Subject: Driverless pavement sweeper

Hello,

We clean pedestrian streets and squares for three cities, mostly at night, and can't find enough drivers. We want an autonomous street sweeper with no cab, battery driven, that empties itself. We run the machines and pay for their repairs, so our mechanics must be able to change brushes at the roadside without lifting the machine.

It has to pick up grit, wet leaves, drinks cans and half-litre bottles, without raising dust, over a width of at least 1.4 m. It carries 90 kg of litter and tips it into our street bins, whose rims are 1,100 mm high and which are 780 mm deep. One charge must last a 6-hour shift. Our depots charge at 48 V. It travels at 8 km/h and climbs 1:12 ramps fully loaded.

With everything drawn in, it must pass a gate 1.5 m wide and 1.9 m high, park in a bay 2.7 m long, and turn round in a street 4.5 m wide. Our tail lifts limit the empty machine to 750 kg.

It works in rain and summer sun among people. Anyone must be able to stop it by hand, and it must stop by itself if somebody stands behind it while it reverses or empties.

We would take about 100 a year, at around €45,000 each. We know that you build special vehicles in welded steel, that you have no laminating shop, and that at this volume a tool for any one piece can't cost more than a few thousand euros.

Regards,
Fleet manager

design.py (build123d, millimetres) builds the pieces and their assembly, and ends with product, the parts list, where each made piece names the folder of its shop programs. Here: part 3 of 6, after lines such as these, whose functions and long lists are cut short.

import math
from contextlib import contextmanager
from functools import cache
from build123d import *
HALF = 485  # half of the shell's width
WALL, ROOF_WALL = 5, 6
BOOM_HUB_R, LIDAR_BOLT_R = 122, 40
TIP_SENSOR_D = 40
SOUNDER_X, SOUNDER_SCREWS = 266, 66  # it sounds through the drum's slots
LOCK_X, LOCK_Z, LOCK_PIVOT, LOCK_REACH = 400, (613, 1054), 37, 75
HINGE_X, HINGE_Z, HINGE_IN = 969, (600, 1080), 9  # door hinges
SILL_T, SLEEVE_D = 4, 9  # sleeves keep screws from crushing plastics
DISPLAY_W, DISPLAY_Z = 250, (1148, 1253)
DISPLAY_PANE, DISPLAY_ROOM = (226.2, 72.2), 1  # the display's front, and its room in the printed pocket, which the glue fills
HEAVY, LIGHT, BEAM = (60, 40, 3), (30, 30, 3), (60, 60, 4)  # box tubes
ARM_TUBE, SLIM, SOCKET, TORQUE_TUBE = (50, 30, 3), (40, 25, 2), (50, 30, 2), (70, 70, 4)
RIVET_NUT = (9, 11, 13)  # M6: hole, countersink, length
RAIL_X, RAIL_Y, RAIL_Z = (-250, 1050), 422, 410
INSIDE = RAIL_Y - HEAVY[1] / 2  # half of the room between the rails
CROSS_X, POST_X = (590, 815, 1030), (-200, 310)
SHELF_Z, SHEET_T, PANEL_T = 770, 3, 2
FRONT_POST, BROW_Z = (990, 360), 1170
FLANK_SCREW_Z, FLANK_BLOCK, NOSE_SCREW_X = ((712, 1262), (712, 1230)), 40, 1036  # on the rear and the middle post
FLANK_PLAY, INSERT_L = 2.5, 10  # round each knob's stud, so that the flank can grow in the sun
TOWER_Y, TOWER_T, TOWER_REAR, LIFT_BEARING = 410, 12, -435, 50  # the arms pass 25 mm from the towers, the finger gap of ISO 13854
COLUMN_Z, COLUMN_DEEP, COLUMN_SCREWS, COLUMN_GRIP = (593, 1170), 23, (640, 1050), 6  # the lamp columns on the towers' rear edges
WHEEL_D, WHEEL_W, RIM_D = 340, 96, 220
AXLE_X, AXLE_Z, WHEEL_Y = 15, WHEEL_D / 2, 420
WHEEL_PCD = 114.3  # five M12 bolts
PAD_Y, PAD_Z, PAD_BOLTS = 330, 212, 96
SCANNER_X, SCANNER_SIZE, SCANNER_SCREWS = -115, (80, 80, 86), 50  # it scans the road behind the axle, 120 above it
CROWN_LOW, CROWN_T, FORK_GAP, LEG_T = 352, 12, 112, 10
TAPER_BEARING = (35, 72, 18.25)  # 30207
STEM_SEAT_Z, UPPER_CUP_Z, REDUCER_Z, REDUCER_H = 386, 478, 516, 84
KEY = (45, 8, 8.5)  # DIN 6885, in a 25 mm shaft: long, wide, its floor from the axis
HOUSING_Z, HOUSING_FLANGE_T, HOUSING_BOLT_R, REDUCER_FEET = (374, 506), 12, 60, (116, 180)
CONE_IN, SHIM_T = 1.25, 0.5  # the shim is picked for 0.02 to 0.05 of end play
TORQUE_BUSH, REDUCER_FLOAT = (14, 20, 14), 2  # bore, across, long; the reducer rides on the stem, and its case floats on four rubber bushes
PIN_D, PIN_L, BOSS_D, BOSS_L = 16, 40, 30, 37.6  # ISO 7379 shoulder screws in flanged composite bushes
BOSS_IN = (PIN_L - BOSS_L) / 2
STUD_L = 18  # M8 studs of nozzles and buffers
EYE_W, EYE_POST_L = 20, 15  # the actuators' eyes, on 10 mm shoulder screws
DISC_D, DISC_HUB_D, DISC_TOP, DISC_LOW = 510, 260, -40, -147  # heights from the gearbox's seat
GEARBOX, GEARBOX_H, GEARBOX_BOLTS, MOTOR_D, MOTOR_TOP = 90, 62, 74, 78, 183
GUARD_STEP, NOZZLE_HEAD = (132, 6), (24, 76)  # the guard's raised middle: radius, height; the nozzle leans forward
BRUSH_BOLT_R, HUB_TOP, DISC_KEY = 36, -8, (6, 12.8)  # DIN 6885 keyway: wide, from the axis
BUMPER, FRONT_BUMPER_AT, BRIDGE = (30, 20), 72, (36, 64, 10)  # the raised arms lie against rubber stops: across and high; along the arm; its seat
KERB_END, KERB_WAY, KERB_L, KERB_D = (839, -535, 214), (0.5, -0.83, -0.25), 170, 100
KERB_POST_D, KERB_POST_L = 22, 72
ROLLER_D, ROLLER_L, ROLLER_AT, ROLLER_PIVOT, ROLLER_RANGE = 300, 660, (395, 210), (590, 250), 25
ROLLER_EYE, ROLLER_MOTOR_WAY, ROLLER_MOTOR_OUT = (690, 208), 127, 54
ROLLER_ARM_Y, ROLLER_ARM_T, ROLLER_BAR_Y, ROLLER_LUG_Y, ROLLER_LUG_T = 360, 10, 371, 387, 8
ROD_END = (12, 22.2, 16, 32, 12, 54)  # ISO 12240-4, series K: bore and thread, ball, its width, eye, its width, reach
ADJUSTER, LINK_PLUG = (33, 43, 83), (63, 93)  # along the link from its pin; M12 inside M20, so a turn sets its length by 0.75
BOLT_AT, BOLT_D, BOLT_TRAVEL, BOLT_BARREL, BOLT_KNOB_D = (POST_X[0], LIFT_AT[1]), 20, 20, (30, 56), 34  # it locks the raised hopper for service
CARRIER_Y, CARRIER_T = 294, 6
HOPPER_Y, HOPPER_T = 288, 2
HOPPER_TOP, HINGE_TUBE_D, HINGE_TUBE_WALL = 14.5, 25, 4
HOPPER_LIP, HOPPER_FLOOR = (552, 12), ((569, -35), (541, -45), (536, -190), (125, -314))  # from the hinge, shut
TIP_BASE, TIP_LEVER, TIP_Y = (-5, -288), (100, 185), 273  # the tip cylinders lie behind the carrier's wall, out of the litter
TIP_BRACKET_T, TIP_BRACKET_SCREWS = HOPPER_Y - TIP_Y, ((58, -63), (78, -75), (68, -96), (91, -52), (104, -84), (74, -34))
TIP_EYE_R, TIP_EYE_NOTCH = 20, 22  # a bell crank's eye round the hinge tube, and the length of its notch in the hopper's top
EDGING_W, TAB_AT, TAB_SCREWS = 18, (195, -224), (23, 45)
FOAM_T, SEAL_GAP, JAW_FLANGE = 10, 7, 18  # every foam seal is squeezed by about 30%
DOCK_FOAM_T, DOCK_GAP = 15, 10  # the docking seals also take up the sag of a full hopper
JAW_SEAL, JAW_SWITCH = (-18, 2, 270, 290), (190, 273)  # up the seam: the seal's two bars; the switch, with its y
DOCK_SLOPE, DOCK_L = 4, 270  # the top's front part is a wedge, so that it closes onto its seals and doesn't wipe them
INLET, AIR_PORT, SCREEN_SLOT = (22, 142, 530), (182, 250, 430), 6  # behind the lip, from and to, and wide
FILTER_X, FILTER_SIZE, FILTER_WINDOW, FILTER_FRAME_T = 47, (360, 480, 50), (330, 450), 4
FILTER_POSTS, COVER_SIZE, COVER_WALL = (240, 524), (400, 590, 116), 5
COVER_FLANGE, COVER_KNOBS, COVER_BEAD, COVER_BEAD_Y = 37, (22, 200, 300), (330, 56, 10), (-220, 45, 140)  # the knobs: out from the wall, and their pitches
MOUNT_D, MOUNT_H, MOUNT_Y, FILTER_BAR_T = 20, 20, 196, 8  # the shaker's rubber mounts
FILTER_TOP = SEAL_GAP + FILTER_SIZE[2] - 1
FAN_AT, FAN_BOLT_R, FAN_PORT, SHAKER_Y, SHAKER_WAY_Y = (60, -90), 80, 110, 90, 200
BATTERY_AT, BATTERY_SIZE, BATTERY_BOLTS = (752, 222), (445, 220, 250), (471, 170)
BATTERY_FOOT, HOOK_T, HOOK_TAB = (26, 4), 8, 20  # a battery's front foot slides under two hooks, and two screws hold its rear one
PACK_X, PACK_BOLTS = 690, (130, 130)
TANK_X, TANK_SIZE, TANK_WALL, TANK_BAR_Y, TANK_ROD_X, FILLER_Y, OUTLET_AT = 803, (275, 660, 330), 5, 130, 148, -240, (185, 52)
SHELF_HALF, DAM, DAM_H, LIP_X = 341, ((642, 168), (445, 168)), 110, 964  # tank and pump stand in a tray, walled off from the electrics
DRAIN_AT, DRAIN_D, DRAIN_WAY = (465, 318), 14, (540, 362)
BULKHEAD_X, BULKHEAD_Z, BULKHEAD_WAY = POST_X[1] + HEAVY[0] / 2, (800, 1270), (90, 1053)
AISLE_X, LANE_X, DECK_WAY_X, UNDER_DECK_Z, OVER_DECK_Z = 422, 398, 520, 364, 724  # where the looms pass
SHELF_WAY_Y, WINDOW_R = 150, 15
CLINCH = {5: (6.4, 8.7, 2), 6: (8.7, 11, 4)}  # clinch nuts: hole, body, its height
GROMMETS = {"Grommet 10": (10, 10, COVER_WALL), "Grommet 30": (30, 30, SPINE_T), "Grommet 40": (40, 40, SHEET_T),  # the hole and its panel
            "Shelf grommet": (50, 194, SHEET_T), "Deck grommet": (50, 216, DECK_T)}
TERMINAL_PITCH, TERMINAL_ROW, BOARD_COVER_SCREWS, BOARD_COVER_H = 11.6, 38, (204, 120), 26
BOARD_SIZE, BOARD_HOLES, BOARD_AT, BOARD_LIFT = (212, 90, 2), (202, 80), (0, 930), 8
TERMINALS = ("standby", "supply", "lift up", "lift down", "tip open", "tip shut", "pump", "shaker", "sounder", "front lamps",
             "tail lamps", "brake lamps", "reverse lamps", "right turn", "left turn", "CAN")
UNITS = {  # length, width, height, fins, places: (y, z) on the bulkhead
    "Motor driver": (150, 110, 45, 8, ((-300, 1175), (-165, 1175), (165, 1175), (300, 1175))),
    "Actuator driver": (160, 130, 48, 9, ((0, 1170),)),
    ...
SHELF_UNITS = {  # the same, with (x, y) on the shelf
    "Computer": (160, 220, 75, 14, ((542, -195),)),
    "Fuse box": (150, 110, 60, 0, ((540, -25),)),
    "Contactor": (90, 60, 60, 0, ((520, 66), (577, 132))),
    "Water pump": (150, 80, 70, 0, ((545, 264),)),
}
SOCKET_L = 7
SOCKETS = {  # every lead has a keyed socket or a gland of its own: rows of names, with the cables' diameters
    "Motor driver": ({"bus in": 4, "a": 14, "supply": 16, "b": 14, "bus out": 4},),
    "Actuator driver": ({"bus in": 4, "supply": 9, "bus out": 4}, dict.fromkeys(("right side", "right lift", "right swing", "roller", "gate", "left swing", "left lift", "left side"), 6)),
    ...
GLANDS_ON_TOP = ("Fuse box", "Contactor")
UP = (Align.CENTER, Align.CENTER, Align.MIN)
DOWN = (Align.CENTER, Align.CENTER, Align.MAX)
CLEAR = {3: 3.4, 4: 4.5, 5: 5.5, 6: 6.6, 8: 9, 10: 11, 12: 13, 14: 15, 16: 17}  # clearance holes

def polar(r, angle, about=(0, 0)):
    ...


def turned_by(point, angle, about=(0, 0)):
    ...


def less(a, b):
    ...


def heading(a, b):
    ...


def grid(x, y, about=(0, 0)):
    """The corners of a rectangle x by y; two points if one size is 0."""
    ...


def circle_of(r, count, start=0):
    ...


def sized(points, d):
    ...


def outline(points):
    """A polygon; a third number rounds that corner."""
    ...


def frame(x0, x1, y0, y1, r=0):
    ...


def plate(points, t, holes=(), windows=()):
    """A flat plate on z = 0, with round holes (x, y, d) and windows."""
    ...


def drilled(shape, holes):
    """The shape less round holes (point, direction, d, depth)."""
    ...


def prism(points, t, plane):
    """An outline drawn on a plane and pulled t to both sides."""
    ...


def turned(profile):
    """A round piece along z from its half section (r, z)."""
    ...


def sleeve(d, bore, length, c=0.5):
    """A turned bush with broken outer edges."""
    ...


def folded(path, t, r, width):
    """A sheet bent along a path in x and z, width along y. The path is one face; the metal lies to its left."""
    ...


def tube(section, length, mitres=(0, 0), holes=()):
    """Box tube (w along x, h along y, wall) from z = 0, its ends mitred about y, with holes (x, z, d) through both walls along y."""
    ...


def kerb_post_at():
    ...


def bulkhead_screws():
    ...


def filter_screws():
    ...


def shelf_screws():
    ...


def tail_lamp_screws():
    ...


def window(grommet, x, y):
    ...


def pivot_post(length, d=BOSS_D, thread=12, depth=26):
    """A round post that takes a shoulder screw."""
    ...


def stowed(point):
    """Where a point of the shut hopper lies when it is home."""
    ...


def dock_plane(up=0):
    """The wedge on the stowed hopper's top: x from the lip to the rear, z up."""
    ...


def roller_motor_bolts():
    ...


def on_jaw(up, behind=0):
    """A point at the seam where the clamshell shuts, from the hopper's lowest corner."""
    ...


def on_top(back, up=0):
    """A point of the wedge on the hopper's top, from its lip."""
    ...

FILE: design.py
def make_top_edging():
    """Doubles the side along the top and round the mouth."""
    x, z = HOPPER_FLOOR[0]
    return plate([(50, 0, 3), (x - 26, 0, 4), (x - 12, z - 4, 2), (x, z), HOPPER_LIP, on_top(DOCK_L), (50, HOPPER_TOP + 3, 3)], HOPPER_T)


def make_heel_edging():
    return plate([on_jaw(0), on_jaw(2, -EDGING_W), on_jaw(JAW_SEAL[-1] + 10, -EDGING_W), on_jaw(JAW_SEAL[-1] + 10)], HOPPER_T)


def make_hopper_tab():
    tab = folded([(0, 14), (0, 0), (TAB_SCREWS[1] + 10, 0)], HOPPER_T, HOPPER_T, 26)
    return drilled(tab, [((x, 0, 0), (0, 0, 1), CLEAR[5], HOPPER_T) for x in TAB_SCREWS])


def make_hopper_top():
    """Coarse litter falls in through the inlet behind the mouth; slots screen the air port"""
    x, z = stowed((0, 0))
    wedge = Plane(Pos(-x, 0, -z) * dock_plane().location)
    (front, rear, wide), (start, end, span), heel = INLET, AIR_PORT, (0, HOPPER_TOP + 0.1)
    with BuildPart() as top:
        add(folded([HOPPER_LIP, on_top(DOCK_L), heel], HOPPER_T, HOPPER_T, 2 * HOPPER_Y))
        with BuildSketch(wedge):
            add(outline(frame(front, rear, -wide / 2, wide / 2, 12)))
            with Locations(((start + end) / 2, 0)):
                with GridLocations(0, SCREEN_SLOT + 4, 1, span // (SCREEN_SLOT + 4)):
                    SlotOverall(end - start, SCREEN_SLOT)
        extrude(amount=-HOPPER_T, mode=Mode.SUBTRACT)
        with BuildSketch(Plane(pitched(heel, 0, heading(heel, on_top(DOCK_L))))):  # notches for the bell cranks' eyes
            with Locations(*grid(0, 2 * HOPPER_Y)):
                Rectangle(2 * TIP_EYE_NOTCH, 2 * (TIP_BRACKET_T + 0.3))
        extrude(amount=2 * HOPPER_T, both=True, mode=Mode.SUBTRACT)
    return top.part


def make_hopper_floor():
    """Its lip is turned down, out of the litter's way."""
    return folded([on_jaw(-JAW_FLANGE, -HOPPER_T), on_jaw(0, -HOPPER_T), *HOPPER_FLOOR[-2::-1]], HOPPER_T, HOPPER_T, 2 * HOPPER_Y)


def make_hinge_tube():
    length = 2 * (CARRIER_Y - 1.2)
    with BuildPart() as hinge:
        with BuildSketch():
            Circle(HINGE_TUBE_D / 2)
            Circle(HINGE_TUBE_D / 2 - HINGE_TUBE_WALL, mode=Mode.SUBTRACT)
        extrude(amount=length)
    return drilled(hinge.part, [((0, 0, 0), (0, 0, 1), PIN_D + 2, 22), ((0, 0, length), (0, 0, -1), PIN_D + 2, 22)])


def make_tip_bracket():
    """A bell crank whose closed eye bears on the hinge tube: bolted to the hopper's side, it reaches back into the carrier"""
    x, z = polar(*TIP_LEVER)
    edge = [(x - 16, z + 15, 14), (x - 16, z - 17, 14), (-25, -27, 10), (-5, -39, 28), (16, -30, 6), (54, -112, 12), (120, -98, 14), (104, -24, 20), (0, TIP_EYE_R + 2, TIP_EYE_R), (-27, 9, 20)]
    return plate(edge, TIP_BRACKET_T, [(0, 0, HINGE_TUBE_D + 0.2), (x, z, 12), *sized(TIP_BRACKET_SCREWS, 6)])


# ---------------------------------------------------------------- filter, water and electrics
def cover_screws():
    (x, y, _), (out, along_x, along_y) = COVER_SIZE, COVER_KNOBS
    return grid(along_x, y + 2 * out) + grid(x + 2 * out, along_y)


def make_filter_frame():
    w, l = FILTER_WINDOW
    holes = [(x - FILTER_X, y, CLEAR[6]) for x, y in filter_screws()] + sized(cover_screws(), CLINCH[6][0])
    return plate(frame(POST_X[0] - 15 - FILTER_X, POST_X[1] - 2 - FILTER_X, -335, 335, 10), FILTER_FRAME_T, holes, [frame(-w / 2, w / 2, -l / 2, l / 2, 3)])


def funnel_edge(s):
    """Foot and top of the funnel's front (1) or rear (-1) wall."""
    back = AIR_PORT[s < 0] - s
    return stowed(on_top(back, DOCK_GAP + SHEET_T + 1.5)), (FILTER_X + s * (FILTER_WINDOW[0] / 2 + 1), SHELF_Z - 0.1)


def make_funnel_side():
    feet = [stowed(on_top(back, DOCK_GAP + SHEET_T)) for back in (AIR_PORT[1] + 6, AIR_PORT[0] - 6)]
    return plate([*feet, *[(FILTER_X + s * (FILTER_WINDOW[0] / 2 + 6), SHELF_Z) for s in (1, -1)]], 2)


def make_funnel_wall(s=-1):
    return plate(frame(0, math.dist(*funnel_edge(s)), -FILTER_WINDOW[1] / 2, FILTER_WINDOW[1] / 2), 2)


def make_funnel_front():
    return make_funnel_wall(1)


def neck_frame(t):
    front, rear, wide = AIR_PORT
    return plate(frame(front - 19, DOCK_L - 2, -250, 250, 8), t, windows=[frame(front, rear, -wide / 2 - 7, wide / 2 + 7, 4)])


def make_neck_flange():
    return neck_frame(SHEET_T)


def make_neck_gasket():
    return neck_frame(DOCK_FOAM_T)


def make_filter_seal():
    (x, y, _), (w, l) = FILTER_SIZE, FILTER_WINDOW
    return plate(frame(-x / 2, x / 2, -y / 2, y / 2, 4), FOAM_T, windows=[frame(-w / 2, w / 2, -l / 2, l / 2, 3)])


def make_filter_post():
    return pivot_post(FILTER_TOP + SHEET_T + MOUNT_H, 16, 6, 22)


def make_filter_bar():
    """Through two rubber mounts it presses the shaker frame on the filter, and the filter on its seal."""
    y = FILTER_POSTS[1]
    return plate(frame(-11, 11, -y / 2 - 11, y / 2 + 11, 6), FILTER_BAR_T, sized(grid(0, y) + grid(0, 2 * MOUNT_Y), CLEAR[6]))


def shaker_mounts():
    return grid(FILTER_POSTS[0], 2 * MOUNT_Y)

def shaker_screws():
    return grid(0, 80, (0, SHAKER_Y))


def make_shaker_frame():
    """It lies on the filter's rim, so that the two shake as one between foam and rubber."""
    x, y, _ = FILTER_SIZE
    windows = [frame(a - 62, a + 62, b - 84, b + 84, 12) for a, b in grid(180, 188)]
    return plate(frame(-x / 2, x / 2, -y / 2, y / 2, 8), SHEET_T, sized(shaker_mounts(), CLEAR[6]) + sized(shaker_screws(), CLEAR[5]), windows)


def cover_flange():
    x, y, _ = COVER_SIZE
    return frame(-x / 2 - COVER_FLANGE, x / 2 + COVER_FLANGE, -y / 2 - COVER_FLANGE, y / 2 + COVER_FLANGE)


def make_cover_gasket():
    x, y, _ = COVER_SIZE
    return plate(cover_flange(), FOAM_T, sized(cover_screws(), SLEEVE_D), [frame(-x / 2 - 6, x / 2 + 6, -y / 2 - 6, y / 2 + 6, 36)])


def cover_body(inset=0):
    """The filter's cover as a solid, without its flange."""
    x, y, high = COVER_SIZE
    with BuildPart() as body:
        with BuildSketch():
            RectangleRounded(x + 2 * (COVER_WALL - inset), y + 2 * (COVER_WALL - inset), 36 - inset)
        extrude(amount=high - inset, taper=3)
        fillet(body.faces().sort_by(Axis.Z)[-1].edges(), 20 - inset)
        narrower = 2 * inset * math.tan(math.radians(22.5))
        with BuildSketch(Plane.XY.offset(high - inset)):  # beads stiffen the top under the fan and its suction
            with Locations(*[(0, across) for across in COVER_BEAD_Y]):
                SlotOverall(COVER_BEAD[0] - narrower, COVER_BEAD[1] - narrower)
        extrude(amount=COVER_BEAD[2], taper=45)
        fillet(body.edges().group_by(Axis.Z)[-1], 9 - inset)
    return body.part


def fan_bolts():
    return [polar(FAN_BOLT_R, a, FAN_AT) for a in (45, 135, 225, 315)]


def make_filter_cover():
    with BuildPart() as cover:
        add(cover_body())
        add(plate(cover_flange(), COVER_WALL))
        fillet(cover.faces().filter_by(Plane.XY).sort_by(Axis.Z)[1].inner_wires()[0].edges(), 1)
        add(cover_body(COVER_WALL), mode=Mode.SUBTRACT)
    holes = [(*FAN_AT, FAN_PORT), (0, SHAKER_WAY_Y, GROMMETS["Grommet 10"][0]), *sized(fan_bolts(), CLEAR[6])]
    return drilled(cover.part, [((x, y, COVER_SIZE[2]), (0, 0, -1), d, 6) for x, y, d in holes] + [((x, y, 0), (0, 0, 1), SLEEVE_D, 6) for x, y in cover_screws()])


def foot_screws(length):
    """A unit's two screws; one stands clear of its sockets."""
    return [(-length / 2 - SOCKET_L - 6, 0), (length / 2 + 7, 0)]


def unit_screws(units, across):
    return [turned_by(p, 90 * across, place) for length, *_, places in units.values() for place in places for p in foot_screws(length)]


def make_shelf():
    holes = sized(shelf_screws(), CLEAR[6]) + sized(grid(2 * TANK_ROD_X, 2 * TANK_BAR_Y, (TANK_X, 0)), CLEAR[8])
    holes += sized(unit_screws(SHELF_UNITS, False), CLINCH[5][0]) + [(*DRAIN_AT, DRAIN_D + 0.2)]
    rear, front = POST_X[1] + 2, FRONT_POST[0] + 15
    with BuildPart() as shelf:
        with Locations(Pos((rear + front) / 2, 0) * Rot(0, 0, 90)):
            add(folded([(-SHELF_HALF, 28), (-SHELF_HALF, 0), (SHELF_HALF, 0), (SHELF_HALF, 28)], SHEET_T, SHEET_T, front - rear))
        for s in (-1, 1):
            add(prism(window("Shelf grommet", AISLE_X - 10, s * SHELF_WAY_Y), 10, Plane.XY), mode=Mode.SUBTRACT)
    return drilled(shelf.part, [((x, y, 0), (0, 0, 1), d, SHEET_T) for x, y, d in holes])


def make_shelf_dam():
    (x, _), (rear, _), end = *DAM, SHELF_HALF - 2 * SHEET_T
    return folded([(x, -end), *DAM, (rear, end)], PANEL_T, PANEL_T, DAM_H)


def make_shelf_lip():
    end = SHELF_HALF - 2 * SHEET_T
    return plate(frame(-end, end, 0, 25), PANEL_T)


def make_drain_spigot():
    return sleeve(DRAIN_D, 10, 25)


def bulkhead_nuts():
    return grid(*BOARD_COVER_SCREWS, BOARD_AT) + unit_screws(UNITS, True)


def bulkhead_ways():
    return grid(2 * BULKHEAD_WAY[0], 0, (0, BULKHEAD_WAY[1]))


def make_bulkhead():
    holes = sized(bulkhead_screws(), CLEAR[6]) + sized(grid(*BOARD_HOLES, BOARD_AT), 4.2) + sized(bulkhead_nuts(), CLINCH[5][0]) + sized(bulkhead_ways(), 40)
    (low, top), notch = BULKHEAD_Z, FLANK_SCREW_Z[1][1] - 32  # a hand reaches the flank's knob past its corners
    half = [(RAIL_Y + 16, low, 10), (RAIL_Y + 16, notch, 5), (INSIDE - 44, notch, 5), (INSIDE - 44, top, 10)]
    return plate([*half, *[(-y, z, r) for y, z, r in half[::-1]]], SHEET_T, holes)


def terminal_x(name):
    return (TERMINALS.index(name) - (len(TERMINALS) - 1) / 2) * TERMINAL_PITCH


def make_control_board():
    x, y, t = BOARD_SIZE
    return plate(frame(-x / 2, x / 2, -y / 2, y / 2), t, sized(grid(*BOARD_HOLES), 3.2))


def make_board_cover():
    """Shut but for a slot underneath, where the leads leave."""
    x, y, high, wall = BOARD_SIZE[0] + 12, BOARD_SIZE[1] + 14, BOARD_COVER_H, 3
    with BuildPart() as cover:
        with BuildSketch():
            RectangleRounded(x, y, 6)
            with Locations(*grid(BOARD_COVER_SCREWS[0], 0)):
                SlotCenterToCenter(BOARD_COVER_SCREWS[1], 16, rotation=90)
        extrude(amount=high)
        with BuildSketch():
            RectangleRounded(x - 2 * wall, y - 2 * wall, 6 - wall)
        extrude(amount=high - wall, mode=Mode.SUBTRACT)
        with Locations((0, -y / 2)):
            Box(len(TERMINALS) * TERMINAL_PITCH, 4 * wall, 15, align=UP, mode=Mode.SUBTRACT)
        with Locations(*level(grid(*BOARD_COVER_SCREWS), high)):
            Hole(CLEAR[5] / 2)
    return cover.part


def tank_body(inset=0):
    x, y, high = TANK_SIZE
    with BuildPart() as body:
        with Locations((0, 0, inset)):
            Box(x - 2 * inset, y - 2 * inset, high - 2 * inset, align=UP)
        fillet(body.edges(), 40 - inset)
        with Locations((0, FILLER_Y, high - 10)):
            Cylinder(38 - inset, 36 - inset, align=UP)
        fillet(body.faces().sort_by(Axis.Z)[-1].edges(), 9 - inset)
        fillet([e for e in body.edges().filter_by(GeomType.CIRCLE) if abs(e.radius - 38 + inset) < 0.01 and abs(e.arc_center.Z - high + inset) < 0.01 and e.is_closed], 8 + inset)
    return body.part


def make_water_tank():
    with BuildPart() as tank:
        add(tank_body())
        add(tank_body(TANK_WALL), mode=Mode.SUBTRACT)
    return drilled(tank.part, [((0, FILLER_Y, TANK_SIZE[2] + 30), (0, 0, -1), 50, 14), ((-TANK_SIZE[0] / 2, *OUTLET_AT), (1, 0, 0), 16, 10)])


def make_tank_bar():
    return tube(LIGHT, 2 * TANK_ROD_X + 30, holes=[(0, z, CLEAR[8]) for z in (15, 2 * TANK_ROD_X + 15)])


# ---------------------------------------------------------------- standard parts
HEADS = {"Cap screw": {3: (5.5, 3), 5: (8.5, 5), 6: (10, 6), 8: (13, 8), 10: (16, 10)}, "Button screw": {5: (9.5, 2.75), 6: (10.5, 3.3), 8: (14, 4.4)},
         "Hex bolt": {8: (13, 5.3), 10: (16, 6.4), 12: (18, 7.5)}}  # across, high
NUTS = {"Nut": {12: (18, 10.8), 16: (24, 14.8)}, "Thin nut": {12: (18, 6), 20: (30, 10)}, "Lock nut": {5: (8, 6.2), 6: (10, 7), 8: (13, 9.2)}}
WASHERS = {"Washer": {8: (8.4, 16, 1.6), 12: (13, 24, 2.5), 16: (17, 30, 3)}, "Large washer": {6: (6.4, 24, 2), 8: (8.4, 24, 2), 10: (10.5, 34, 3), 12: (13, 37, 3)}}
SHOULDERS = {10: (8, 13, 16, 7), 16: (12, 18, 24, 10), 20: (16, 22, 30, 14)}  # ISO 7379: thread, its length, head, its height
FLANGE_UNITS = {50: (143, 111, 16, 16, 40, 62.5, 3, 51.6, 8), 25: (95, 70, 12, 14, 27, 33.8, 1.7, 34.1, 6)}  # UCF210, UCF205: side, bolts, hole, flange, height, ring, its start and length, set screw


def stack(start, *steps, bore=0):
    """A round piece along z from its steps (diameter, where it ends)."""
    profile = [(bore / 2, start)]
    for d, end in steps:
        profile += [(d / 2, profile[-1][1]), (d / 2, end)]
    return turned([*profile, (bore / 2, profile[-1][1])])


def socket_head(shape, across, top, depth):
    with BuildPart() as screw:
        add(shape)
        with BuildSketch(Plane.XY.offset(top)):
            RegularPolygon(across / 2, 6, major_radius=False)
        extrude(amount=-depth, mode=Mode.SUBTRACT)
    return screw.part


def make_screw(kind, d, length):
    across, high = HEADS[kind][d]
    shank = [(0, -length), (d / 2 - 0.6, -length), (d / 2, 0.6 - length), (d / 2, 0)]
    if kind == "Cap screw":
        return socket_head(turned([*shank, (across / 2, 0), (across / 2, high * 0.9), (across * 0.45, high), (0, high)]), 0.8 * d, high, 0.55 * high)
    if kind == "Button screw":
        return socket_head(turned([*shank, (across / 2, 0), (across / 2, high * 0.15), (across * 0.36, high, high), (0, high)]), 0.62 * d, high, 0.6 * high)
    with BuildPart() as bolt:
        add(turned([*shank, (0, 0)]))
        with BuildSketch():
            RegularPolygon(across / 2, 6, major_radius=False)
        extrude(amount=high)
    return bolt.part


def make_tapping_screw(length):
    return socket_head(turned([(0, -length), (0.65, -length), (3.15, 5 - length), (3.15, 0), (6, 0), (6, 3), (4, 5.2), (0, 5.2)]), 4, 5.2, 3)


def make_set_screw(d, length):
    return socket_head(stack(-length, (d, 0)), d / 2, 0, length / 2)


def make_nut(kind, d):
    across, high = NUTS[kind][d]
    with BuildPart() as nut:
        with BuildSketch():
            RegularPolygon(across / 2, 6, major_radius=False)
            Circle(d / 2, mode=Mode.SUBTRACT)
        extrude(amount=high)
    return nut.part


def make_washer(kind, d):
    bore, across, t = WASHERS[kind][d]
    return stack(0, (across, t), bore=bore)


def make_shoulder_screw(d, length):
    thread, reach, head, high = SHOULDERS[d]
    return socket_head(stack(-reach, (thread, -d / 4), (0.8 * thread, 0), (d - 0.04, length), (head, length + high)), d / 2, length + high, 0.65 * high)


def make_bush(bore, d, length, flange):
    t = (d - bore) / 2
    return stack(t - length, (d, 0), (flange, t), bore=bore + 0.04)


def make_star_knob(length):
    with BuildPart() as knob:
        add(turned([(0, -length), (2.4, -length), (3, 0.6 - length), (3, 0), (6, 0), (6, 8), (0, 8)]))
        with BuildSketch(Plane.XY.offset(8)) as star:
            Circle(12.5)
            with PolarLocations(14, 7):
                Circle(3.8, mode=Mode.SUBTRACT)
            fillet(star.vertices(), 1.5)
        extrude(amount=9)
    return knob.part


def make_mount_foot():
    with BuildPart() as foot:
        add(stack(MOUNT_H - 7, (9.36, MOUNT_H - 2), (MOUNT_D - 0.6, MOUNT_H)))
        add(stack(MOUNT_H - 6, (6, MOUNT_H)), mode=Mode.SUBTRACT)
    return foot.part


def make_mount_rubber():
    return turned([(0, 2), (MOUNT_D / 2, 2), (MOUNT_D / 2, MOUNT_H - 2), (4.7, MOUNT_H - 2), (4.7, MOUNT_H - 7.02), (0, MOUNT_H - 7.02)])


def make_mount_stud():
    return turned([(0, -STUD_L), (2.28, -STUD_L), (3, 0.72 - STUD_L), (3, 0), (MOUNT_D / 2 - 0.3, 0), (MOUNT_D / 2 - 0.3, 2), (0, 2)])


def make_insert():
    return stack(-INSERT_L, (7, 0), bore=6)


def make_standoff():
    return stack(0, (4.2, BOARD_LIFT), bore=3)


def make_clinch_nut(d):
    hole, across, high = CLINCH[d]
    return stack(-0.9, (hole, 0), (across, high), bore=d)


def make_rivet_nut():  # without the collar that it folds behind the wall
    hole, head, length = RIVET_NUT
    return turned([(3, -length), (hole / 2, -length), (hole / 2, (hole - head) / 2), (head / 2, 0), (3.6, 0), (3.6, -length / 2), (3, -length / 2)])


def make_screw_sleeve(length=ROOF_WALL):
    return stack(0, (SLEEVE_D - 0.1, length), bore=6.4)


def make_grommet(x, y, t):
    """For a round hole, or a window x by y, in a panel that lies on z = 0."""
    if x == y:
        return stack(-2, (x + min(5, x / 5), 0), (x, t), (x + 5, t + 2), bore=x - 6)
    with BuildPart() as grommet:
        for out, low, high in ((2.5, -2, 2), (0, 0, t), (2.5, t, 2)):
            with BuildSketch(Plane.XY.offset(low)):
                RectangleRounded(x + 2 * out, y + 2 * out, WINDOW_R + out)
                RectangleRounded(x - 6, y - 6, WINDOW_R - 3, mode=Mode.SUBTRACT)
            extrude(amount=high)
    return grommet.part


def make_tie_rod():
    return stack(-390, (8, 0))


def make_key():
    with BuildPart() as key:
        with BuildSketch():
            SlotOverall(*KEY[:2])
        extrude(amount=7)
    return key.part


def make_bearing_cup():
    return turned([(29.05, 0), (36, 0, 1.5), (36, 15), (32.75, 15)])


def make_bearing_cone():
    return turned([(17.5, CONE_IN), (23, CONE_IN), (23, 3.5), (29.85, 3.5), (32.68, 15), (25.5, 15), (25.5, TAPER_BEARING[2]), (17.5, TAPER_BEARING[2], 1.5)])


def make_shim():
    return stack(0, (45, SHIM_T), bore=35.1)


def make_torque_bush():
    bore, d, length = TORQUE_BUSH
    return stack(0, (d, length), bore=bore)


def make_shaft_seal():
    return turned([(25, 0), (36, 0), (36, 8), (33, 8), (33, 2.2), (27.5, 2.2), (27.5, 7.6), (25, 5.8)])


def make_flange_unit(bore):
    side, bolts, hole, flange, high, ring, *_ = FLANGE_UNITS[bore]
    with BuildPart() as housing:
        add(plate(frame(-side / 2, side / 2, -side / 2, side / 2, (side - bolts) / 2), flange, sized(grid(bolts, bolts), hole)))
        with Locations((0, 0, flange)):
            Cone(0.38 * side, 0.35 * side, high - flange, align=UP)
        Cylinder(0.3 * side, 0.6 * flange, align=UP, mode=Mode.SUBTRACT)
        Cylinder(ring / 2 + 0.05, high, align=UP, mode=Mode.SUBTRACT)
    return housing.part


def set_screw_seats(bore):
    *_, start, length, d = FLANGE_UNITS[bore]
    return [Plane((*polar(bore / 2, a), start + length - 0.75 * d), z_dir=(*polar(1, a), 0)) for a in (0, 120)]


def make_flange_ring(bore):
    *_, ring, start, length, d = FLANGE_UNITS[bore]
    return drilled(stack(start, (ring, start + length), bore=bore), [(p.origin - p.z_dir * 2, p.z_dir, d, 12) for p in set_screw_seats(bore)])


ACTUATOR_CLOSED = 105  # from pin to pin, besides the stroke
CYLINDERS = {40: (25, 378, 50, 20, 25, 190, 30), 25: (16, 210, 35, 16, EYE_W, 85, 20)}  # by bore: rod, closed, tube, pin, width of the eyes, stroke, piston
# The ends of their strokes are the hopper's stops; their screwed rod eyes set how far the seals are squeezed.


def eye(z, way, pin, width, slot=0):
    with BuildPart() as end:
        with BuildSketch(Plane.XZ):
            with Locations((0, z + way * 0.7 * pin)):
                Rectangle(1.6 * pin, 1.4 * pin)
            with Locations((0, z + slot / 2)):
                for d, mode in ((2 * pin, Mode.ADD), (pin + 0.06, Mode.SUBTRACT)):
                    if slot:
                        SlotCenterToCenter(slot, d, rotation=90, mode=mode)
                    else:
                        Circle(d / 2, mode=mode)
        extrude(amount=width / 2 - 0.1, both=True)
    return end.part


def make_actuator(stroke):
    top = ACTUATOR_CLOSED + stroke - 18
    with BuildPart() as case:
        with BuildSketch(Plane.XY.offset(18)):
            with Locations((-19, 0)):
                SlotCenterToCenter(38, 44)
        extrude(amount=30)
        add(stack(13, (16, 18), (33, top - 14), (36, top)))
        with Locations((-38, 0, 48)):
            Cylinder(17, 58, align=UP)
        add(eye(0, 1, 10, EYE_W))
        add(stack(30, (18.2, top)), mode=Mode.SUBTRACT)
    return case.part


def make_actuator_rod(stroke, slot=0, wide=EYE_W):
    closed = ACTUATOR_CLOSED + stroke
    with BuildPart() as rod:
        add(stack(30.5, (18, closed - 12)) if wide == EYE_W else stack(30.5, (18, closed - 24), (14, closed - 12)))
        add(eye(closed, -1, 10, wide, slot))
    return rod.part


def oil_ports(bore):
    """Where the hoses end, and the way they come from."""
    _, _, across, _, _, stroke, piston = CYLINDERS[bore]
    return [(Vector(-across / 2 - 9, 0, z), Vector(-1, 0, 0)) if bore > 25 else (Vector(0, across / 2 + 9, z), Vector(0, 1, 0)) for z in (46, 40 + piston + stroke)]


def make_cylinder(bore):
    rod, closed, across, pin, width, stroke, piston = CYLINDERS[bore]
    with BuildPart() as barrel:
        add(stack(1.3 * pin, (across, closed - 36)))
        add(eye(0, 1, pin, width))
        with Locations(*[Plane(point, z_dir=way) for point, way in oil_ports(bore)]):
            Cylinder(9, 14, align=DOWN)
        add(stack(42, (bore, 42 + piston + stroke), (rod + 0.1, closed)), mode=Mode.SUBTRACT)
    return barrel.part


def make_cylinder_rod(bore):
    rod, closed, _, pin, width, _, length = CYLINDERS[bore]
    with BuildPart() as piston:
        add(stack(42, (bore - 0.1, 42 + length), (rod, closed - 1.2 * pin)))
        add(eye(closed, -1, pin, width))
    return piston.part


def keyed(shape, d, width, low, high):
    """A shaft with its DIN 6885 key."""
    with BuildPart() as shaft:
        add(shape)
        with BuildSketch(Plane.YZ):
            with Locations((0, (low + high) / 2)):
                SlotOverall(high - low, width - 0.04, rotation=90)
        extrude(amount=d / 2 + width * 0.4)
    return shaft.part


def keyway(shape, d, width, low, high):
    with BuildPart() as hub:
        add(shape)
        with Locations((0, 0, low)):
            Box(d / 2 + width * 0.42, width, high - low, align=(Align.MIN, Align.CENTER, Align.MIN), mode=Mode.SUBTRACT)
    return hub.part


def make_disc_motor(top=MOTOR_TOP):
    half = GEARBOX / 2
    with BuildPart() as motor:
        add(plate(frame(-half, half, -half, half, 7), GEARBOX_H, sized(grid(GEARBOX_BOLTS, GEARBOX_BOLTS), CLEAR[6])))
        add(turned([(0, -4), (21.9, -4), (21.9, GEARBOX_H), (MOTOR_D / 2, GEARBOX_H), (MOTOR_D / 2, top - 34), (MOTOR_D / 2 + 1.5, top - 34), (MOTOR_D / 2 + 1.5, top, 7), (0, top)]))
        with BuildSketch(Plane.XY.offset(GEARBOX_H - 12)):  # the seam under the motor's flange
            Rectangle(GEARBOX, GEARBOX)
            RectangleRounded(GEARBOX - 2, GEARBOX - 2, 6, mode=Mode.SUBTRACT)
        extrude(amount=1.5, mode=Mode.SUBTRACT)
        with Locations((-MOTOR_D / 2, 0, top - 18)):  # cable gland
            Cylinder(8, 22, rotation=(0, 90, 0))
        with Locations((MOTOR_D / 2, 0, top - 20)):  # the round cap in its end shield
            Cylinder(11, 9, rotation=(0, 90, 0))
        add(stack(-4, (26.1, 20), (40.1, 32)), mode=Mode.SUBTRACT)
    return motor.part


def make_disc_motor_shaft():
    shaft = stack(DISC_TOP + 0.5, (19.98, HUB_TOP), (26, 20.05), (40, 31.95))
    return drilled(keyed(shaft, 20, 6, DISC_TOP + 4, -11), [((0, 0, DISC_TOP), (0, 0, 1), 6, 18)])


def make_roller_motor():
    """Its flange lies on z = 0 and its motor along x."""
    with BuildPart() as motor:
        add(stack(0, (140, 10), (96, 98)))
        with Locations(Plane((40, 0, ROLLER_MOTOR_OUT), z_dir=(1, 0, 0))):
            add(stack(0, (70, 12), (86, 128), (70, 140)))
        add(stack(0, (31.1, 30), (50.1, 45)), mode=Mode.SUBTRACT)
    return drilled(motor.part, [((*turned_by(less(p, ROLLER_AT), -ROLLER_MOTOR_WAY), 0), (0, 0, 1), CLEAR[8], 10) for p in roller_motor_bolts()])


def make_roller_motor_shaft():
    end = ROLLER_L / 2 - ROLLER_ARM_Y - ROLLER_ARM_T
    return keyed(stack(end - 48, (24.96, end), (31, 30.05), (50, 44.95)), 25, 8, end - 45, end - 4)


def make_transaxle():
    """Differential, gear case, motor and brake, round the axle's centre."""
    end, top = WHEEL_Y - 20, PAD_Z - AXLE_Z
    with BuildPart() as case:
        with Locations(Plane.XZ):
            add(stack(-end, (70, 30 - end), (56, -110), (90, -60), (164, 60), (90, 110), (56, end - 30), (70, end)))
        with Locations(Plane.XZ.shift_origin((110, 0, 25))):
            add(stack(-270, (108, -220), (126, -40), (120, 55)))
        add(prism([(0, -70), (110, -33), (110, 83), (0, 76)], 40, Plane.XZ))
        with Locations(*[(0, s * PAD_Y, top) for s in (-1, 1)]):
            Box(130, 64, 12, align=DOWN)
            Box(56, 50, 36, align=DOWN)
        for s in (-1, 1):
            with Locations(Plane((0, s * end, 0), z_dir=(0, s, 0))):
                add(stack(-40, (52.1, -22), (35.1, 0)), mode=Mode.SUBTRACT)
    return drilled(case.part, [((x, y, top), (0, 0, -1), CLEAR[10], 12) for x, y in grid(PAD_BOLTS, 2 * PAD_Y)])


def make_axle_shaft():
    return drilled(stack(-54.95, (52, -37.05), (35, -14), (140, 0), (60, 8)), [((x, y, 0), (0, 0, -1), 12, 14) for x, y in circle_of(WHEEL_PCD / 2, 5)])


def make_steering_drive():
    x, y = REDUCER_FEET
    with BuildPart() as case:
        add(plate(frame(-x / 2 - 16, x / 2 + 16, -y / 2 - 16, y / 2 + 16, 14), 10, sized(grid(x, y), TORQUE_BUSH[1])))
        add(stack(10, (116, REDUCER_H - 10), (84, REDUCER_H)))
        with Locations((-5, 48, 42)):  # the worm
            Box(110, 52, 56)
        with Locations((-112, 48, 42)):  # the servo
            Box(104, 60, 60)
        add(stack(0, (40.1, 30), (90.1, 54), (40.1, REDUCER_H)), mode=Mode.SUBTRACT)
    return case.part


def make_steering_output():
    return keyway(stack(-4, (40, 30.05), (90, 53.95), (40, REDUCER_H + 4), bore=25), 25, 8.04, -4, REDUCER_H + 4)


def make_power_pack():
    x, y = PACK_BOLTS
    with BuildPart() as pack:
        add(plate(frame(-x / 2 - 13, x / 2 + 13, -y / 2 - 13, y / 2 + 13, 10), 4, sized(grid(x, y), CLEAR[8])))
        add(stack(4, (136, 120), (100, 170), (112, 290), (70, 300)))
        with Locations((0, 0, 145)):  # the valve block and its coils
            Box(124, 110, 46)
            with Locations((0, -28, 0), (0, 28, 0)):
                Cylinder(17, 156, rotation=(0, 90, 0))
    return pack.part


def make_fan():
    with BuildPart() as fan:
        add(stack(0, (184, 12), (240, 92), (110, 125)))
        with Locations((-85, 70, 52)):  # the outlet faces the tail
            Box(170, 96, 76)
        with Locations((-86, 70, 52)):
            Box(170, 88, 68, mode=Mode.SUBTRACT)
        add(stack(0, (108, 16), (232, 88)), mode=Mode.SUBTRACT)
    return drilled(fan.part, [((x, y, 0), (0, 0, 1), 6, 12) for x, y in circle_of(FAN_BOLT_R, 4, 45)])


def make_shaker():
    with BuildPart() as shaker:
        add(plate(frame(-16, 16, -50, 50, 8), 3, sized(grid(0, 80), CLEAR[5])))
        with Locations((0, 0, 24)):
            Cylinder(23, 58, rotation=(90, 0, 0))
        split(bisect_by=Plane.XY)
    return shaker.part


# ---------------------------------------------------------------- wheels and brushes
def make_tyre():
    r, half = WHEEL_D / 2, WHEEL_W / 2
    side = [(RIM_D / 2, half - 6), (r - 30, half, 20), (r, half - 4, 14), (r, 17), (r - 5, 16), (r - 5, 12), (r, 11)]
    with BuildPart() as tyre:
        add(turned([*side, *[(p[0], -p[1], *p[2:]) for p in side[::-1]]]))
        with Locations(*[Rot(0, 0, 12 * k + 3 * s) * Pos(r, 0, s * half) for k in range(30) for s in (-1, 1)]):
            Box(26, 7, 46, mode=Mode.SUBTRACT)
    return tyre.part


def rim(bore, low, high, hub):
    r, half = RIM_D / 2, WHEEL_W / 2 - 6
    return turned([(bore / 2, low), (hub, low), (hub + 10, -5), (r - 5, -5), (r - 5, -half), (r, -half), (r, half), (r - 5, half), (r - 5, 1), (hub + 10, 1), (hub, high), (bore / 2, high)])


def make_rear_rim():
    return drilled(rim(60.2, -5, 1, 75), [((x, y, 1), (0, 0, -1), CLEAR[12], 6) for x, y in circle_of(WHEEL_PCD / 2, 5)])


def make_front_rim():
    with BuildPart() as wheel:
        add(rim(34.1, -44, 44, 32))
        add(stack(-40, (44.1, 40)), mode=Mode.SUBTRACT)
    return wheel.part


def make_wheel_sleeve():
    return stack(-FORK_GAP / 2, (34, -39.95), (44, 39.95), (34, FORK_GAP / 2), bore=25)


def make_disc_brush():
    low, r = DISC_TOP - 18, DISC_HUB_D / 2
    back = turned([(14, low), (r, low), (r, DISC_TOP - 8), (r - 12, DISC_TOP), (14, DISC_TOP)])
    with BuildPart() as brush:
        add(drilled(back, [((x, y, DISC_TOP), (0, 0, -1), CLEAR[8], 18) for x, y in circle_of(BRUSH_BOLT_R, 3, 60)]))
        for root, tip, count, start in ((r - 8, DISC_D / 2 - 9, 72, 0), (r - 21, DISC_D / 2 - 40, 60, 2.5)):
            foot, end = Vector(root - 3, 0, low + 4), Vector(tip, 0, DISC_LOW + 7)
            tuft = Solid.make_cone(4, 9.5, (end - foot).length, Plane(foot, z_dir=end - foot))
            add([tuft.rotate(Axis.Z, start + 360 * k / count) for k in range(count)])
    return brush.part


def make_roller_brush():
    half, r = ROLLER_L / 2, ROLLER_D / 2
    comb = [(-half + 6 + 54 * k + u, v) for k in range(12) for u, v in ((4, 80), (1, r - 0.3), (53, r - 0.3), (50, 80))]
    row = prism([(comb[0][0], 55), *comb, (comb[-1][0], 55)], 7, Plane((0, 0, 0), x_dir=(0, 0, 1), z_dir=(1, 0, 0)))
    core = keyway(stack(-half, (120, half)) - stack(-half, (25, 52 - half), (108, half - 52), (25, half)), 25, 8, -half, half)
    with BuildPart() as roller:
        add(core)
        add([row.rotate(Axis.Z, 45 * k) for k in range(8)])
    return roller.part


def make_nozzle():
    with BuildPart() as nozzle:
        add(stack(-STUD_L, (8, 0), (14, 8)))
        with Locations(Plane((0, 0, 5), z_dir=(NOZZLE_HEAD[0], 0, NOZZLE_HEAD[1] - 5))):
            Cylinder(4, math.dist((0, 5), NOZZLE_HEAD), align=UP)
        with Locations(Plane((NOZZLE_HEAD[0], 0, NOZZLE_HEAD[1]), z_dir=(1, 0, -1))):
            add(stack(-24, (12, -8), (17, 8), (10, 16)))
    return nozzle.part


# ---------------------------------------------------------------- sensors, lamps and fittings
def make_lidar():
    return drilled(stack(0, (103, 10), (101, 44)), [((x, y, 0), (0, 0, 1), 5, 9) for x, y in circle_of(LIDAR_BOLT_R, 3)])


def make_lidar_cap():
    return turned([(0, 44), (51.5, 44), (51.5, 52, 4), (0, 52)])


def make_antenna():
    return turned([(0, -ROOF_WALL), (6.9, -ROOF_WALL), (6.9, 0), (80, 0), (78, 9, 4), (68, 9), (66, 6), (0, 8)])


def make_radio_dome():
    return turned([(0, -ROOF_WALL), (6.9, -ROOF_WALL), (6.9, 0), (29, 0), (25, 31, 22), (0, 32)])


def make_oval_sensor():
    with BuildPart() as pod:
        with BuildSketch():
            SlotOverall(80, 48)
        extrude(amount=17, taper=16)
        fillet(pod.faces().sort_by(Axis.Z)[-1].edges(), 8)
        add(stack(-12, (15.9, 0)))
    return pod.part


def make_round_sensor(d, length):
    return turned([(0, 0), (d / 2, 0), (d / 2, length, 1.5), (0, length)])


def make_ear_camera():
    with BuildPart() as camera:
        Box(44.2, 52.2, 24, align=UP)
        add(stack(24, (20, 32)))
    return camera.part


def make_display():
    with BuildPart() as display:
        Box(*DISPLAY_PANE, 5, align=DOWN)
        Box(DISPLAY_W - 56, 54, 9, align=DOWN)
    return display.part


def kerb_boss_top():
    return RAIL_Z - HEAVY[0] / 2 - KERB_POST_L - kerb_post_at().Z


def make_kerb_sensor():
    """Its origin lies on its axis, under the post."""
    way, start, top = Vector(KERB_WAY).normalized(), Vector(KERB_END) - kerb_post_at(), kerb_boss_top()
    with BuildPart() as sensor:
        add(stack(0, (26, top)))
        with Locations(Plane(start, z_dir=way)):
            add(turned([(0, -KERB_L), (KERB_D / 2, -KERB_L, 6), (KERB_D / 2, -122), (KERB_D / 2 - 1.5, -120), (KERB_D / 2, -118), (KERB_D / 2, 0),
                        (KERB_D / 2 - 3, 0), (KERB_D / 2 - 3, -30), (16, -30), (16, -18), (0, -18)]))
    return drilled(sensor.part, [((0, 0, top), (0, 0, -1), 8, 16)])


def make_stop_body():
    with BuildPart() as body:
        add(stack(-13, (22, 0), (29.5, 11)))
        add(stack(5, (18.3, 11)), mode=Mode.SUBTRACT)
    return body.part


def make_stop_head():
    return turned([(0, 10), (9, 10), (9, 20), (20, 20, 1.5), (20, 39, 9.5), (0, 39)])


def make_stop_collar():
    return stack(0, (60, 1), bore=30)


def make_sounder():
    with BuildPart() as sounder:
        add(plate(frame(-8, 8, -SOUNDER_SCREWS / 2 - 8, SOUNDER_SCREWS / 2 + 8, 7), 3, sized(grid(0, SOUNDER_SCREWS), CLEAR[5])))
        add(turned([(0, 0), (25, 0), (25, 36, 3), (8, 36), (8, 28), (0, 28)]))
    return sounder.part


def make_ring_nut(bore, d):
    return stack(0, (d, 6), bore=bore)


def make_stop_contacts():
    with BuildPart() as contacts:
        with Locations((0, 0, -13)):
            Box(29.5, 29.5, 6, align=DOWN)
            Box(19.7, 38, 34, align=DOWN)
    return contacts.part


def make_charge_socket():
    return drilled(stack(-36, (40, 0), (56, 4), (46, 16)), [((x, y, 16), (0, 0, -1), 8, 20) for x, y in circle_of(11, 3)])


def make_socket_cap():
    return turned([(0, 16), (22.7, 16), (22.7, 4), (26, 4), (26, 19, 2), (0, 19)])


def make_key_switch():
    with BuildPart() as switch:
        add(stack(-36, (22, 0), (29, 4), (20, 12)))
        with Locations((0, 0, 12)):  # the key's slot
            Box(2, 9, 12, mode=Mode.SUBTRACT)
    return switch.part


def make_reset_button():
    return stack(-36, (22, 0), (28, 2), (18, 3))


def make_flank_plug():
    return plate(frame(-30, 30, -12, 12, 3), 18)


def make_jaw_switch():
    return stack(-40, (12, 4.5))


def make_switch_nut():
    return stack(0, (17, 4), bore=12)


def make_level_sensor():
    return stack(-34, (12, 6))


def make_rear_scanner():
    """It hangs from z = 0, with its window underneath"""
    x, y, high = SCANNER_SIZE
    with BuildPart() as scanner:
        with BuildSketch():
            RectangleRounded(x, y, 10)
        extrude(amount=-high / 2)
        add(turned([(0, -high), (x / 2 - 2, -high, 3), (x / 2 - 2, 8 - high), (x / 2 - 12, -high / 2), (0, -high / 2)]))
    return drilled(scanner.part, [((*p, 0), (0, 0, -1), 6, 12) for p in grid(0, SCANNER_SCREWS)])


def make_bolt_barrel():
    d, length = BOLT_BARREL
    return sleeve(d, BOLT_D + 0.1, length)


def make_safety_bolt():
    """Drawn back, as it is held while the robot works"""
    neck, knob = BOLT_BARREL[1] + BOLT_TRAVEL, HALF - INSIDE + BOLT_TRAVEL + 10
    r, head = BOLT_D / 2, BOLT_KNOB_D / 2
    return turned([(0, 0), (r - 2, 0), (r, 3), (r, neck), (r + 2, neck), (r + 2, neck + 6), (r - 2, neck + 12), (r - 2, knob, 4), (head, knob, 2), (head, knob + 9, 4), (0, knob + 9)])


def make_rod_end():
    """Its bore lies along y and its stud along z"""
    d, ball, _, across, wide, reach = ROD_END
    with BuildPart() as end:
        Cylinder(across / 2, wide, rotation=(90, 0, 0))
        add(stack(across / 2 - 3, (d - 1, across / 2 + 3), (d, reach)))
        Sphere(ball / 2 + 0.03, rotation=(90, 0, 0), mode=Mode.SUBTRACT)
    return end.part


def make_rod_end_ball():
    d, across, wide, *_ = ROD_END
    with BuildPart() as ball:
        Sphere(across / 2)
        Box(across, across, wide, mode=Mode.INTERSECT)
        Cylinder(d / 2 + 0.01, wide, mode=Mode.SUBTRACT)
    return ball.part


def make_link_adjuster():
    start, neck, end = ADJUSTER
    with BuildPart() as adjuster:
        with BuildSketch(Plane.XY.offset(start)):
            RegularPolygon(12, 6, major_radius=False)
            Circle(ROD_END[0] / 2, mode=Mode.SUBTRACT)
        extrude(amount=neck - start)
        add(stack(neck, (20, end), bore=ROD_END[0]))
    return adjuster.part


def make_tail_lamp():
    with BuildPart() as bar:
        with BuildSketch():
            RectangleRounded(770, 68, 16)
        extrude(amount=66, taper=4)
    return drilled(bar.part, [hole for x, _ in tail_lamp_screws() for hole in (((x, 0, 0), (0, 0, 1), CLEAR[6], 66), ((x, 0, 10), (0, 0, 1), 14, 56))])


def make_lamp_column():
    rear = TOWER_REAR - COLUMN_DEEP
    holes = [((rear, z, TOWER_T / 2), (1, 0, 0), d, depth) for z in COLUMN_SCREWS for d, depth in ((CLEAR[5], COLUMN_DEEP), (9, COLUMN_DEEP - COLUMN_GRIP))]
    return drilled(plate(frame(rear, TOWER_REAR, *COLUMN_Z, 10), TOWER_T), holes)


def make_column_lens():
    return plate([(0, -35), (0, 35), (-15, 33, 6), (-15, -33, 6)], TOWER_T)


def make_arm_clip():
    """Sprung over a lift arm; its tails hold the hoses."""
    h, w = ARM_TUBE[0] / 2, ARM_TUBE[1] / 2
    return folded([(-w - 13, h), (w, h), (w, -h), (-w - 13, -h)], 0.8, 1.5 * ARM_TUBE[2], 14)


def make_hose_band():
    """Round the mouth of a front arm."""
    w, h, wall = SOCKET
    return plate(frame(-w / 2 - 0.6, w / 2 + 0.6, -h / 2 - 0.6, h / 2 + 0.6, 1.5 * wall + 0.6), 12, windows=[frame(-w / 2, w / 2, -h / 2, h / 2, 1.5 * wall)])


def make_arm_bumper():
    d, high = BUMPER
    return turned([(0, -20), (4, -20), (4, 0), (d / 2, 0), (d / 2 - 3, high, 2), (0, high)])

def make_nose_radar():
    return turned([(0, -12), (7.95, -12), (7.95, 0), (50, 0), (48, 12, 6), (0, 12)])


def make_tip_camera():
    return turned([(0, 0), (TIP_SENSOR_D / 2, 0), (TIP_SENSOR_D / 2, 10, 1.5), (12, 10), (11, 22, 7), (0, 22)])


def make_carrier_buffer():
    return turned([(4, 0), (35, 0), (33, 40, 8), (14, 40), (12, 34), (4, 34)])


def make_buffer_stud():
    with BuildPart() as stud:
        add(stack(-STUD_L, (8, 34), (22, 36)))
        with BuildSketch(Plane.XY.offset(36)):
            RegularPolygon(6.5, 6, major_radius=False)
        extrude(amount=5)
    return stud.part


def make_fixed_leaf():
    with BuildPart() as leaf:
        with Locations((-1, 0, 0)):
            Box(3, 44, 60, align=(Align.MIN, Align.MIN, Align.CENTER))
        with Locations((-1, 34, 0)):  # the pad for its threads
            Box(6, 16, 60)
        Cylinder(5, 60)
        Cylinder(9.5, 24.2, mode=Mode.SUBTRACT)
        Cylinder(2.5, 60)
    return drilled(leaf.part, [((-4, 34, z), (1, 0, 0), 5, 6) for z in (-18, 18)])


def make_door_leaf():
    with BuildPart() as leaf:
        with Locations((0, 0.4 - HINGE_IN, 0)):
            Box(46, 2.5, 60, align=(Align.MAX, Align.MIN, Align.CENTER))
            Box(5, HINGE_IN - 0.4, 24, align=(Align.MAX, Align.MIN, Align.CENTER))
        Cylinder(5, 24)
        Cylinder(2.55, 24, mode=Mode.SUBTRACT)
    return leaf.part


def make_lock_case():
    with BuildPart() as case:
        with BuildSketch():
            RectangleRounded(34, 118, 5)
        extrude(amount=3)
        with BuildSketch():
            RectangleRounded(25.6, 103.6, 4)
        extrude(amount=-16)
        with BuildSketch(Plane.XY.offset(3)):  # round the flush lever and its button
            RectangleRounded(22, 100, 4)
            with Locations((0, -12)):
                RectangleRounded(19, 73, 3, mode=Mode.SUBTRACT)
        extrude(amount=-2, mode=Mode.SUBTRACT)
        with Locations((0, LOCK_PIVOT)):
            add(stack(-16, (12.1, -2), (16.1, 3)), mode=Mode.SUBTRACT)
    return drilled(case.part, [((0, -20, -16), (0, 0, 1), 5, 10)])


def make_lock_spindle():
    with BuildPart() as spindle:
        add(stack(-16.1, (12, -1.95), (16, 3)))
        Box(8, 8, 19, align=DOWN)
        with Locations((0, 0, 3)):  # the key's slot
            Box(2, 9, 6, mode=Mode.SUBTRACT)
    return drilled(spindle.part, [((0, 0, -19), (0, 0, 1), 5, 10)])


def make_lock_cam():
    cam = folded([(-12, -19.1), (26, -19.1), (40, -WALL - 3), (LOCK_REACH, -WALL - 3)], 3, 3, 20)
    return cam - Box(8.05, 8.05, 60)


def make_lock_clamp():
    with BuildPart() as clamp:
        with Locations((0, 0, -WALL)):
            Box(36, 30, 14, align=DOWN)
            Box(26.4, 30, 11.5, align=DOWN, mode=Mode.SUBTRACT)
    return drilled(clamp.part, [((0, 0, 0), (0, 0, -1), CLEAR[5], 30)])


# ---------------------------------------------------------------- bought equipment
def battery_poles():
    return [(40 - BATTERY_SIZE[0] / 2, y, BATTERY_SIZE[2]) for y in (-50, 50)]


def make_battery():
    x, y, high = BATTERY_SIZE
    with BuildPart() as battery:
        add(plate(frame(-x / 2 - BATTERY_FOOT[0], x / 2 + BATTERY_FOOT[0], -y / 2, y / 2, 8), BATTERY_FOOT[1], sized(grid(*BATTERY_BOLTS), CLEAR[8])))
        add(plate(frame(-x / 2, x / 2, -y / 2, y / 2, 10), high))
        with Locations(*battery_poles()):
            Cylinder(12, 14, align=UP)
        with Locations(*[(a, 0, high) for a in (-110, 150)]):  # grips
            Box(30, 120, 40, mode=Mode.SUBTRACT)
    return battery.part


def sockets(piece):
    """A unit's sockets by name: the plane of each mouth, and its cable's diameter."""
    (length, _, high, *_), rows, found = (UNITS | SHELF_UNITS)[piece], SOCKETS[piece], {}
    for k, row in enumerate(rows):
        share, y = (k + 0.5) / len(rows), -sum(d + 8 for d in row.values()) / 2
        for name, d in row.items():
            across = (y + d / 2 + 4) * (-1 if piece in UNITS else 1)
            mouth = Plane(((share - 0.5) * length, across, high)) if piece in GLANDS_ON_TOP else Plane((-length / 2, across, share * high), z_dir=(-1, 0, 0))
            found[name], y = (mouth.offset(SOCKET_L), d), y + d + 8
    return found


def make_unit(piece):
    """An electronic unit on its base plate, with its cooling fins and sockets."""
    length, width, high, fins, _ = (UNITS | SHELF_UNITS)[piece]
    with BuildPart() as unit:
        add(plate(frame(-length / 2 - 20, length / 2 + 14, -width / 2, width / 2, 5), 3, sized(foot_screws(length), CLEAR[5])))
        add(plate(frame(-length / 2, length / 2, -width / 2, width / 2, 4), high))
        for k in range(fins):
            with Locations((8, width * ((k + 1) / (fins + 1) - 0.5), high)):
                Box(length, 0.55 * width / (fins + 1), 24, mode=Mode.SUBTRACT)
        for mouth, d in sockets(piece).values():
            with Locations(mouth):
                Cylinder(d / 2 + 2.5, SOCKET_L + 1, align=DOWN)
    return unit.part


def make_terminal_boot():
    return drilled(turned([(0, 14), (11.8, 14), (11.8, 0), (15, 0), (15, 17, 3), (0, 17)]), [((0, 0, 7.5), (-1, 0, 0), 11, 16)])


def make_water_pump():
    length, width, high, *_ = SHELF_UNITS["Water pump"]
    with BuildPart() as pump:
        add(plate(frame(-length / 2 - 20, length / 2 + 14, -width / 2, width / 2, 12), 3, sized(foot_screws(length), CLEAR[5])))
        with Locations(Plane((-length / 2, 0, high / 2 + 1), z_dir=(1, 0, 0))):
            add(stack(0, (54, 100), (high, length)))
        with Locations((50, 0, high / 2)):  # inlet and outlet
            Cylinder(6, width + 24, rotation=(90, 0, 0))
    return pump.part


def make_filter():
    x, y, high = FILTER_SIZE
    with BuildPart() as panel:
        with Locations((0, 0, FILTER_TOP)):
            Box(x, y, high - 1, align=DOWN)
            with GridLocations(0, 20, 1, 21):  # pleats
                Box(x - 40, 12, high - 6, align=DOWN, mode=Mode.SUBTRACT)
            Box(x - 40, 412, 4, align=DOWN, mode=Mode.SUBTRACT)  # the pleats end below the rim
        with BuildSketch(Plane.XY.offset(SEAL_GAP)):  # a lip locates it in the frame's window
            RectangleRounded(FILTER_WINDOW[0] - 1, FILTER_WINDOW[1] - 1, 6)
            RectangleRounded(FILTER_WINDOW[0] - 11, FILTER_WINDOW[1] - 11, 1, mode=Mode.SUBTRACT)
        extrude(amount=-SEAL_GAP - 3)
    return panel.part


def make_board_pad():
    return turned([(0, 0), (6, 0), (5, BOARD_LIFT - SHEET_T, 1), (0, BOARD_LIFT - SHEET_T)])


def make_tank_cap():
    return turned([(0, -14), (24, -14), (26.6, -7.5), (25.6, -6), (25.6, 0), (34, 0), (34, 16, 4), (0, 16)])


def make_tank_outlet():
    return turned([(3, -14), (7.5, -14), (9.5, -6), (8.3, -6), (8.3, 0), (12, 0), (12, 5), (5, 5), (5, 26), (3, 26)])


# ---------------------------------------------------------------- assembly records
X, Y, Z = Vector(1, 0, 0), Vector(0, 1, 0), Vector(0, 0, 1)
HOME = Location()
SIDES = {-1: "right", 1: "left"}
PLACES, BODIES, JOINS, JOINTS, LOOPS, DRIVES = {}, {"chassis": []}, [], [], [], []
STOPS, STEPS, MOVING = [], [[]], ["chassis"]


def put(piece, places, way=None, travel=100, **joins):
    """Adds copies of a piece as a step of the assembly, or, without a way, to the last step. Joins are given by kind."""
    known, names = PLACES.setdefault(piece, []), []
    for place in places if isinstance(places, list) else [places]:
        known.append(place)
        names.append(f"{piece}-{len(known)}")
    BODIES.setdefault(MOVING[-1], []).extend(names)
    for kind, others in joins.items():
        JOINS.extend([name, other, kind] for name in names for other in (others if isinstance(others, list) else [others]))
    if way is None:
        STEPS[-1][-1]["put"] += names
    else:
        STEPS[-1].append({"put": list(names), **route(way, travel)})
    return names if isinstance(places, list) else names[0]


def route(way, travel):
    """A direction, or a list of straight moves from the piece's place outward."""
    return {"path": way} if isinstance(way, list) else {"from": way, "travel": travel}


@contextmanager
def body(name):
    MOVING.append(name)
    yield name
    MOVING.pop()


@contextmanager
def aside(name, way, travel=300):
    """What is built on the bench, and then goes in as one."""
    STEPS.append([])
    yield
    steps = STEPS.pop()
    STEPS[-1] += [{"group": name, "steps": steps}, {"put": ["@" + name], **route(way, travel)}]


def hinge(name, on, moves, point, axis, **more):
    JOINTS.append({"name": name, "type": "hinge", "on": on, "moves": moves, "at": point, "axis": axis, **more})


def drive(joint, by, rated, peak, speed, **more):
    DRIVES.append({"joint": joint, "by": by, "rated": rated, "peak": peak, "speed": speed, **more})


def at(point, way=Z, across=None):
    return Plane(Vector(point), x_dir=across, z_dir=way).location


def spot(point, y):
    """A point of the side view, at y."""
    return Vector(point[0], y, point[1])


def pitched(point, y, angle):
    return Pos(spot(point, y)) * Rot(0, -angle, 0)


def lying(point, y, angle=0, start=0):
    """For a tube that runs from a point of the side view at an angle."""
    return pitched(point, y, angle) * at((start, 0, 0), X, Z)


def upright(s, y, t, point=(0, 0), angle=0):
    """For a plate that is drawn in the side view, and stands from y to y + t on side s."""
    return pitched(point, s * y + t * (s > 0), angle) * Rot(90, 0, 0)


def sided(plane, s, flip=False):
    """A seat on the right side, or its twin on the left."""
    if s < 0:
        return plane
    origin, across, way = (Vector(v.X, -v.Y, v.Z) for v in (plane.origin, plane.x_dir, plane.z_dir))
    return Plane(origin, x_dir=across, z_dir=-way if flip else way)


def z_of(place):
    return Plane(place).z_dir


def fasten(piece, points, way, seat=HOME, travel=None, then=None):
    """Screws, nuts or washers that come from one side; points and way are given on the seat."""
    places = [seat * at(p, way) for p in points]
    length = piece.rpartition("x")[2]
    travel = travel or (int(length) if length.isdigit() else 15) + 10
    return put(piece, places, [z_of(places[0]) * travel, then] if then else z_of(places[0]), travel)


def level(points, z):
    return [(*p[:2], z) for p in points]


def bushes(boss, seat, out, start=BOSS_IN, length=BOSS_L, piece="Bush 16"):
    for end, way in ((start, -out), (start + length, out)):
        put(piece, at(seat + out * end, way), way, 30, press=boss)


def pin(seat, out, piece="Pivot screw 16x40", travel=65, then=None):
    return fasten(piece, [seat], out, travel=travel, then=then)
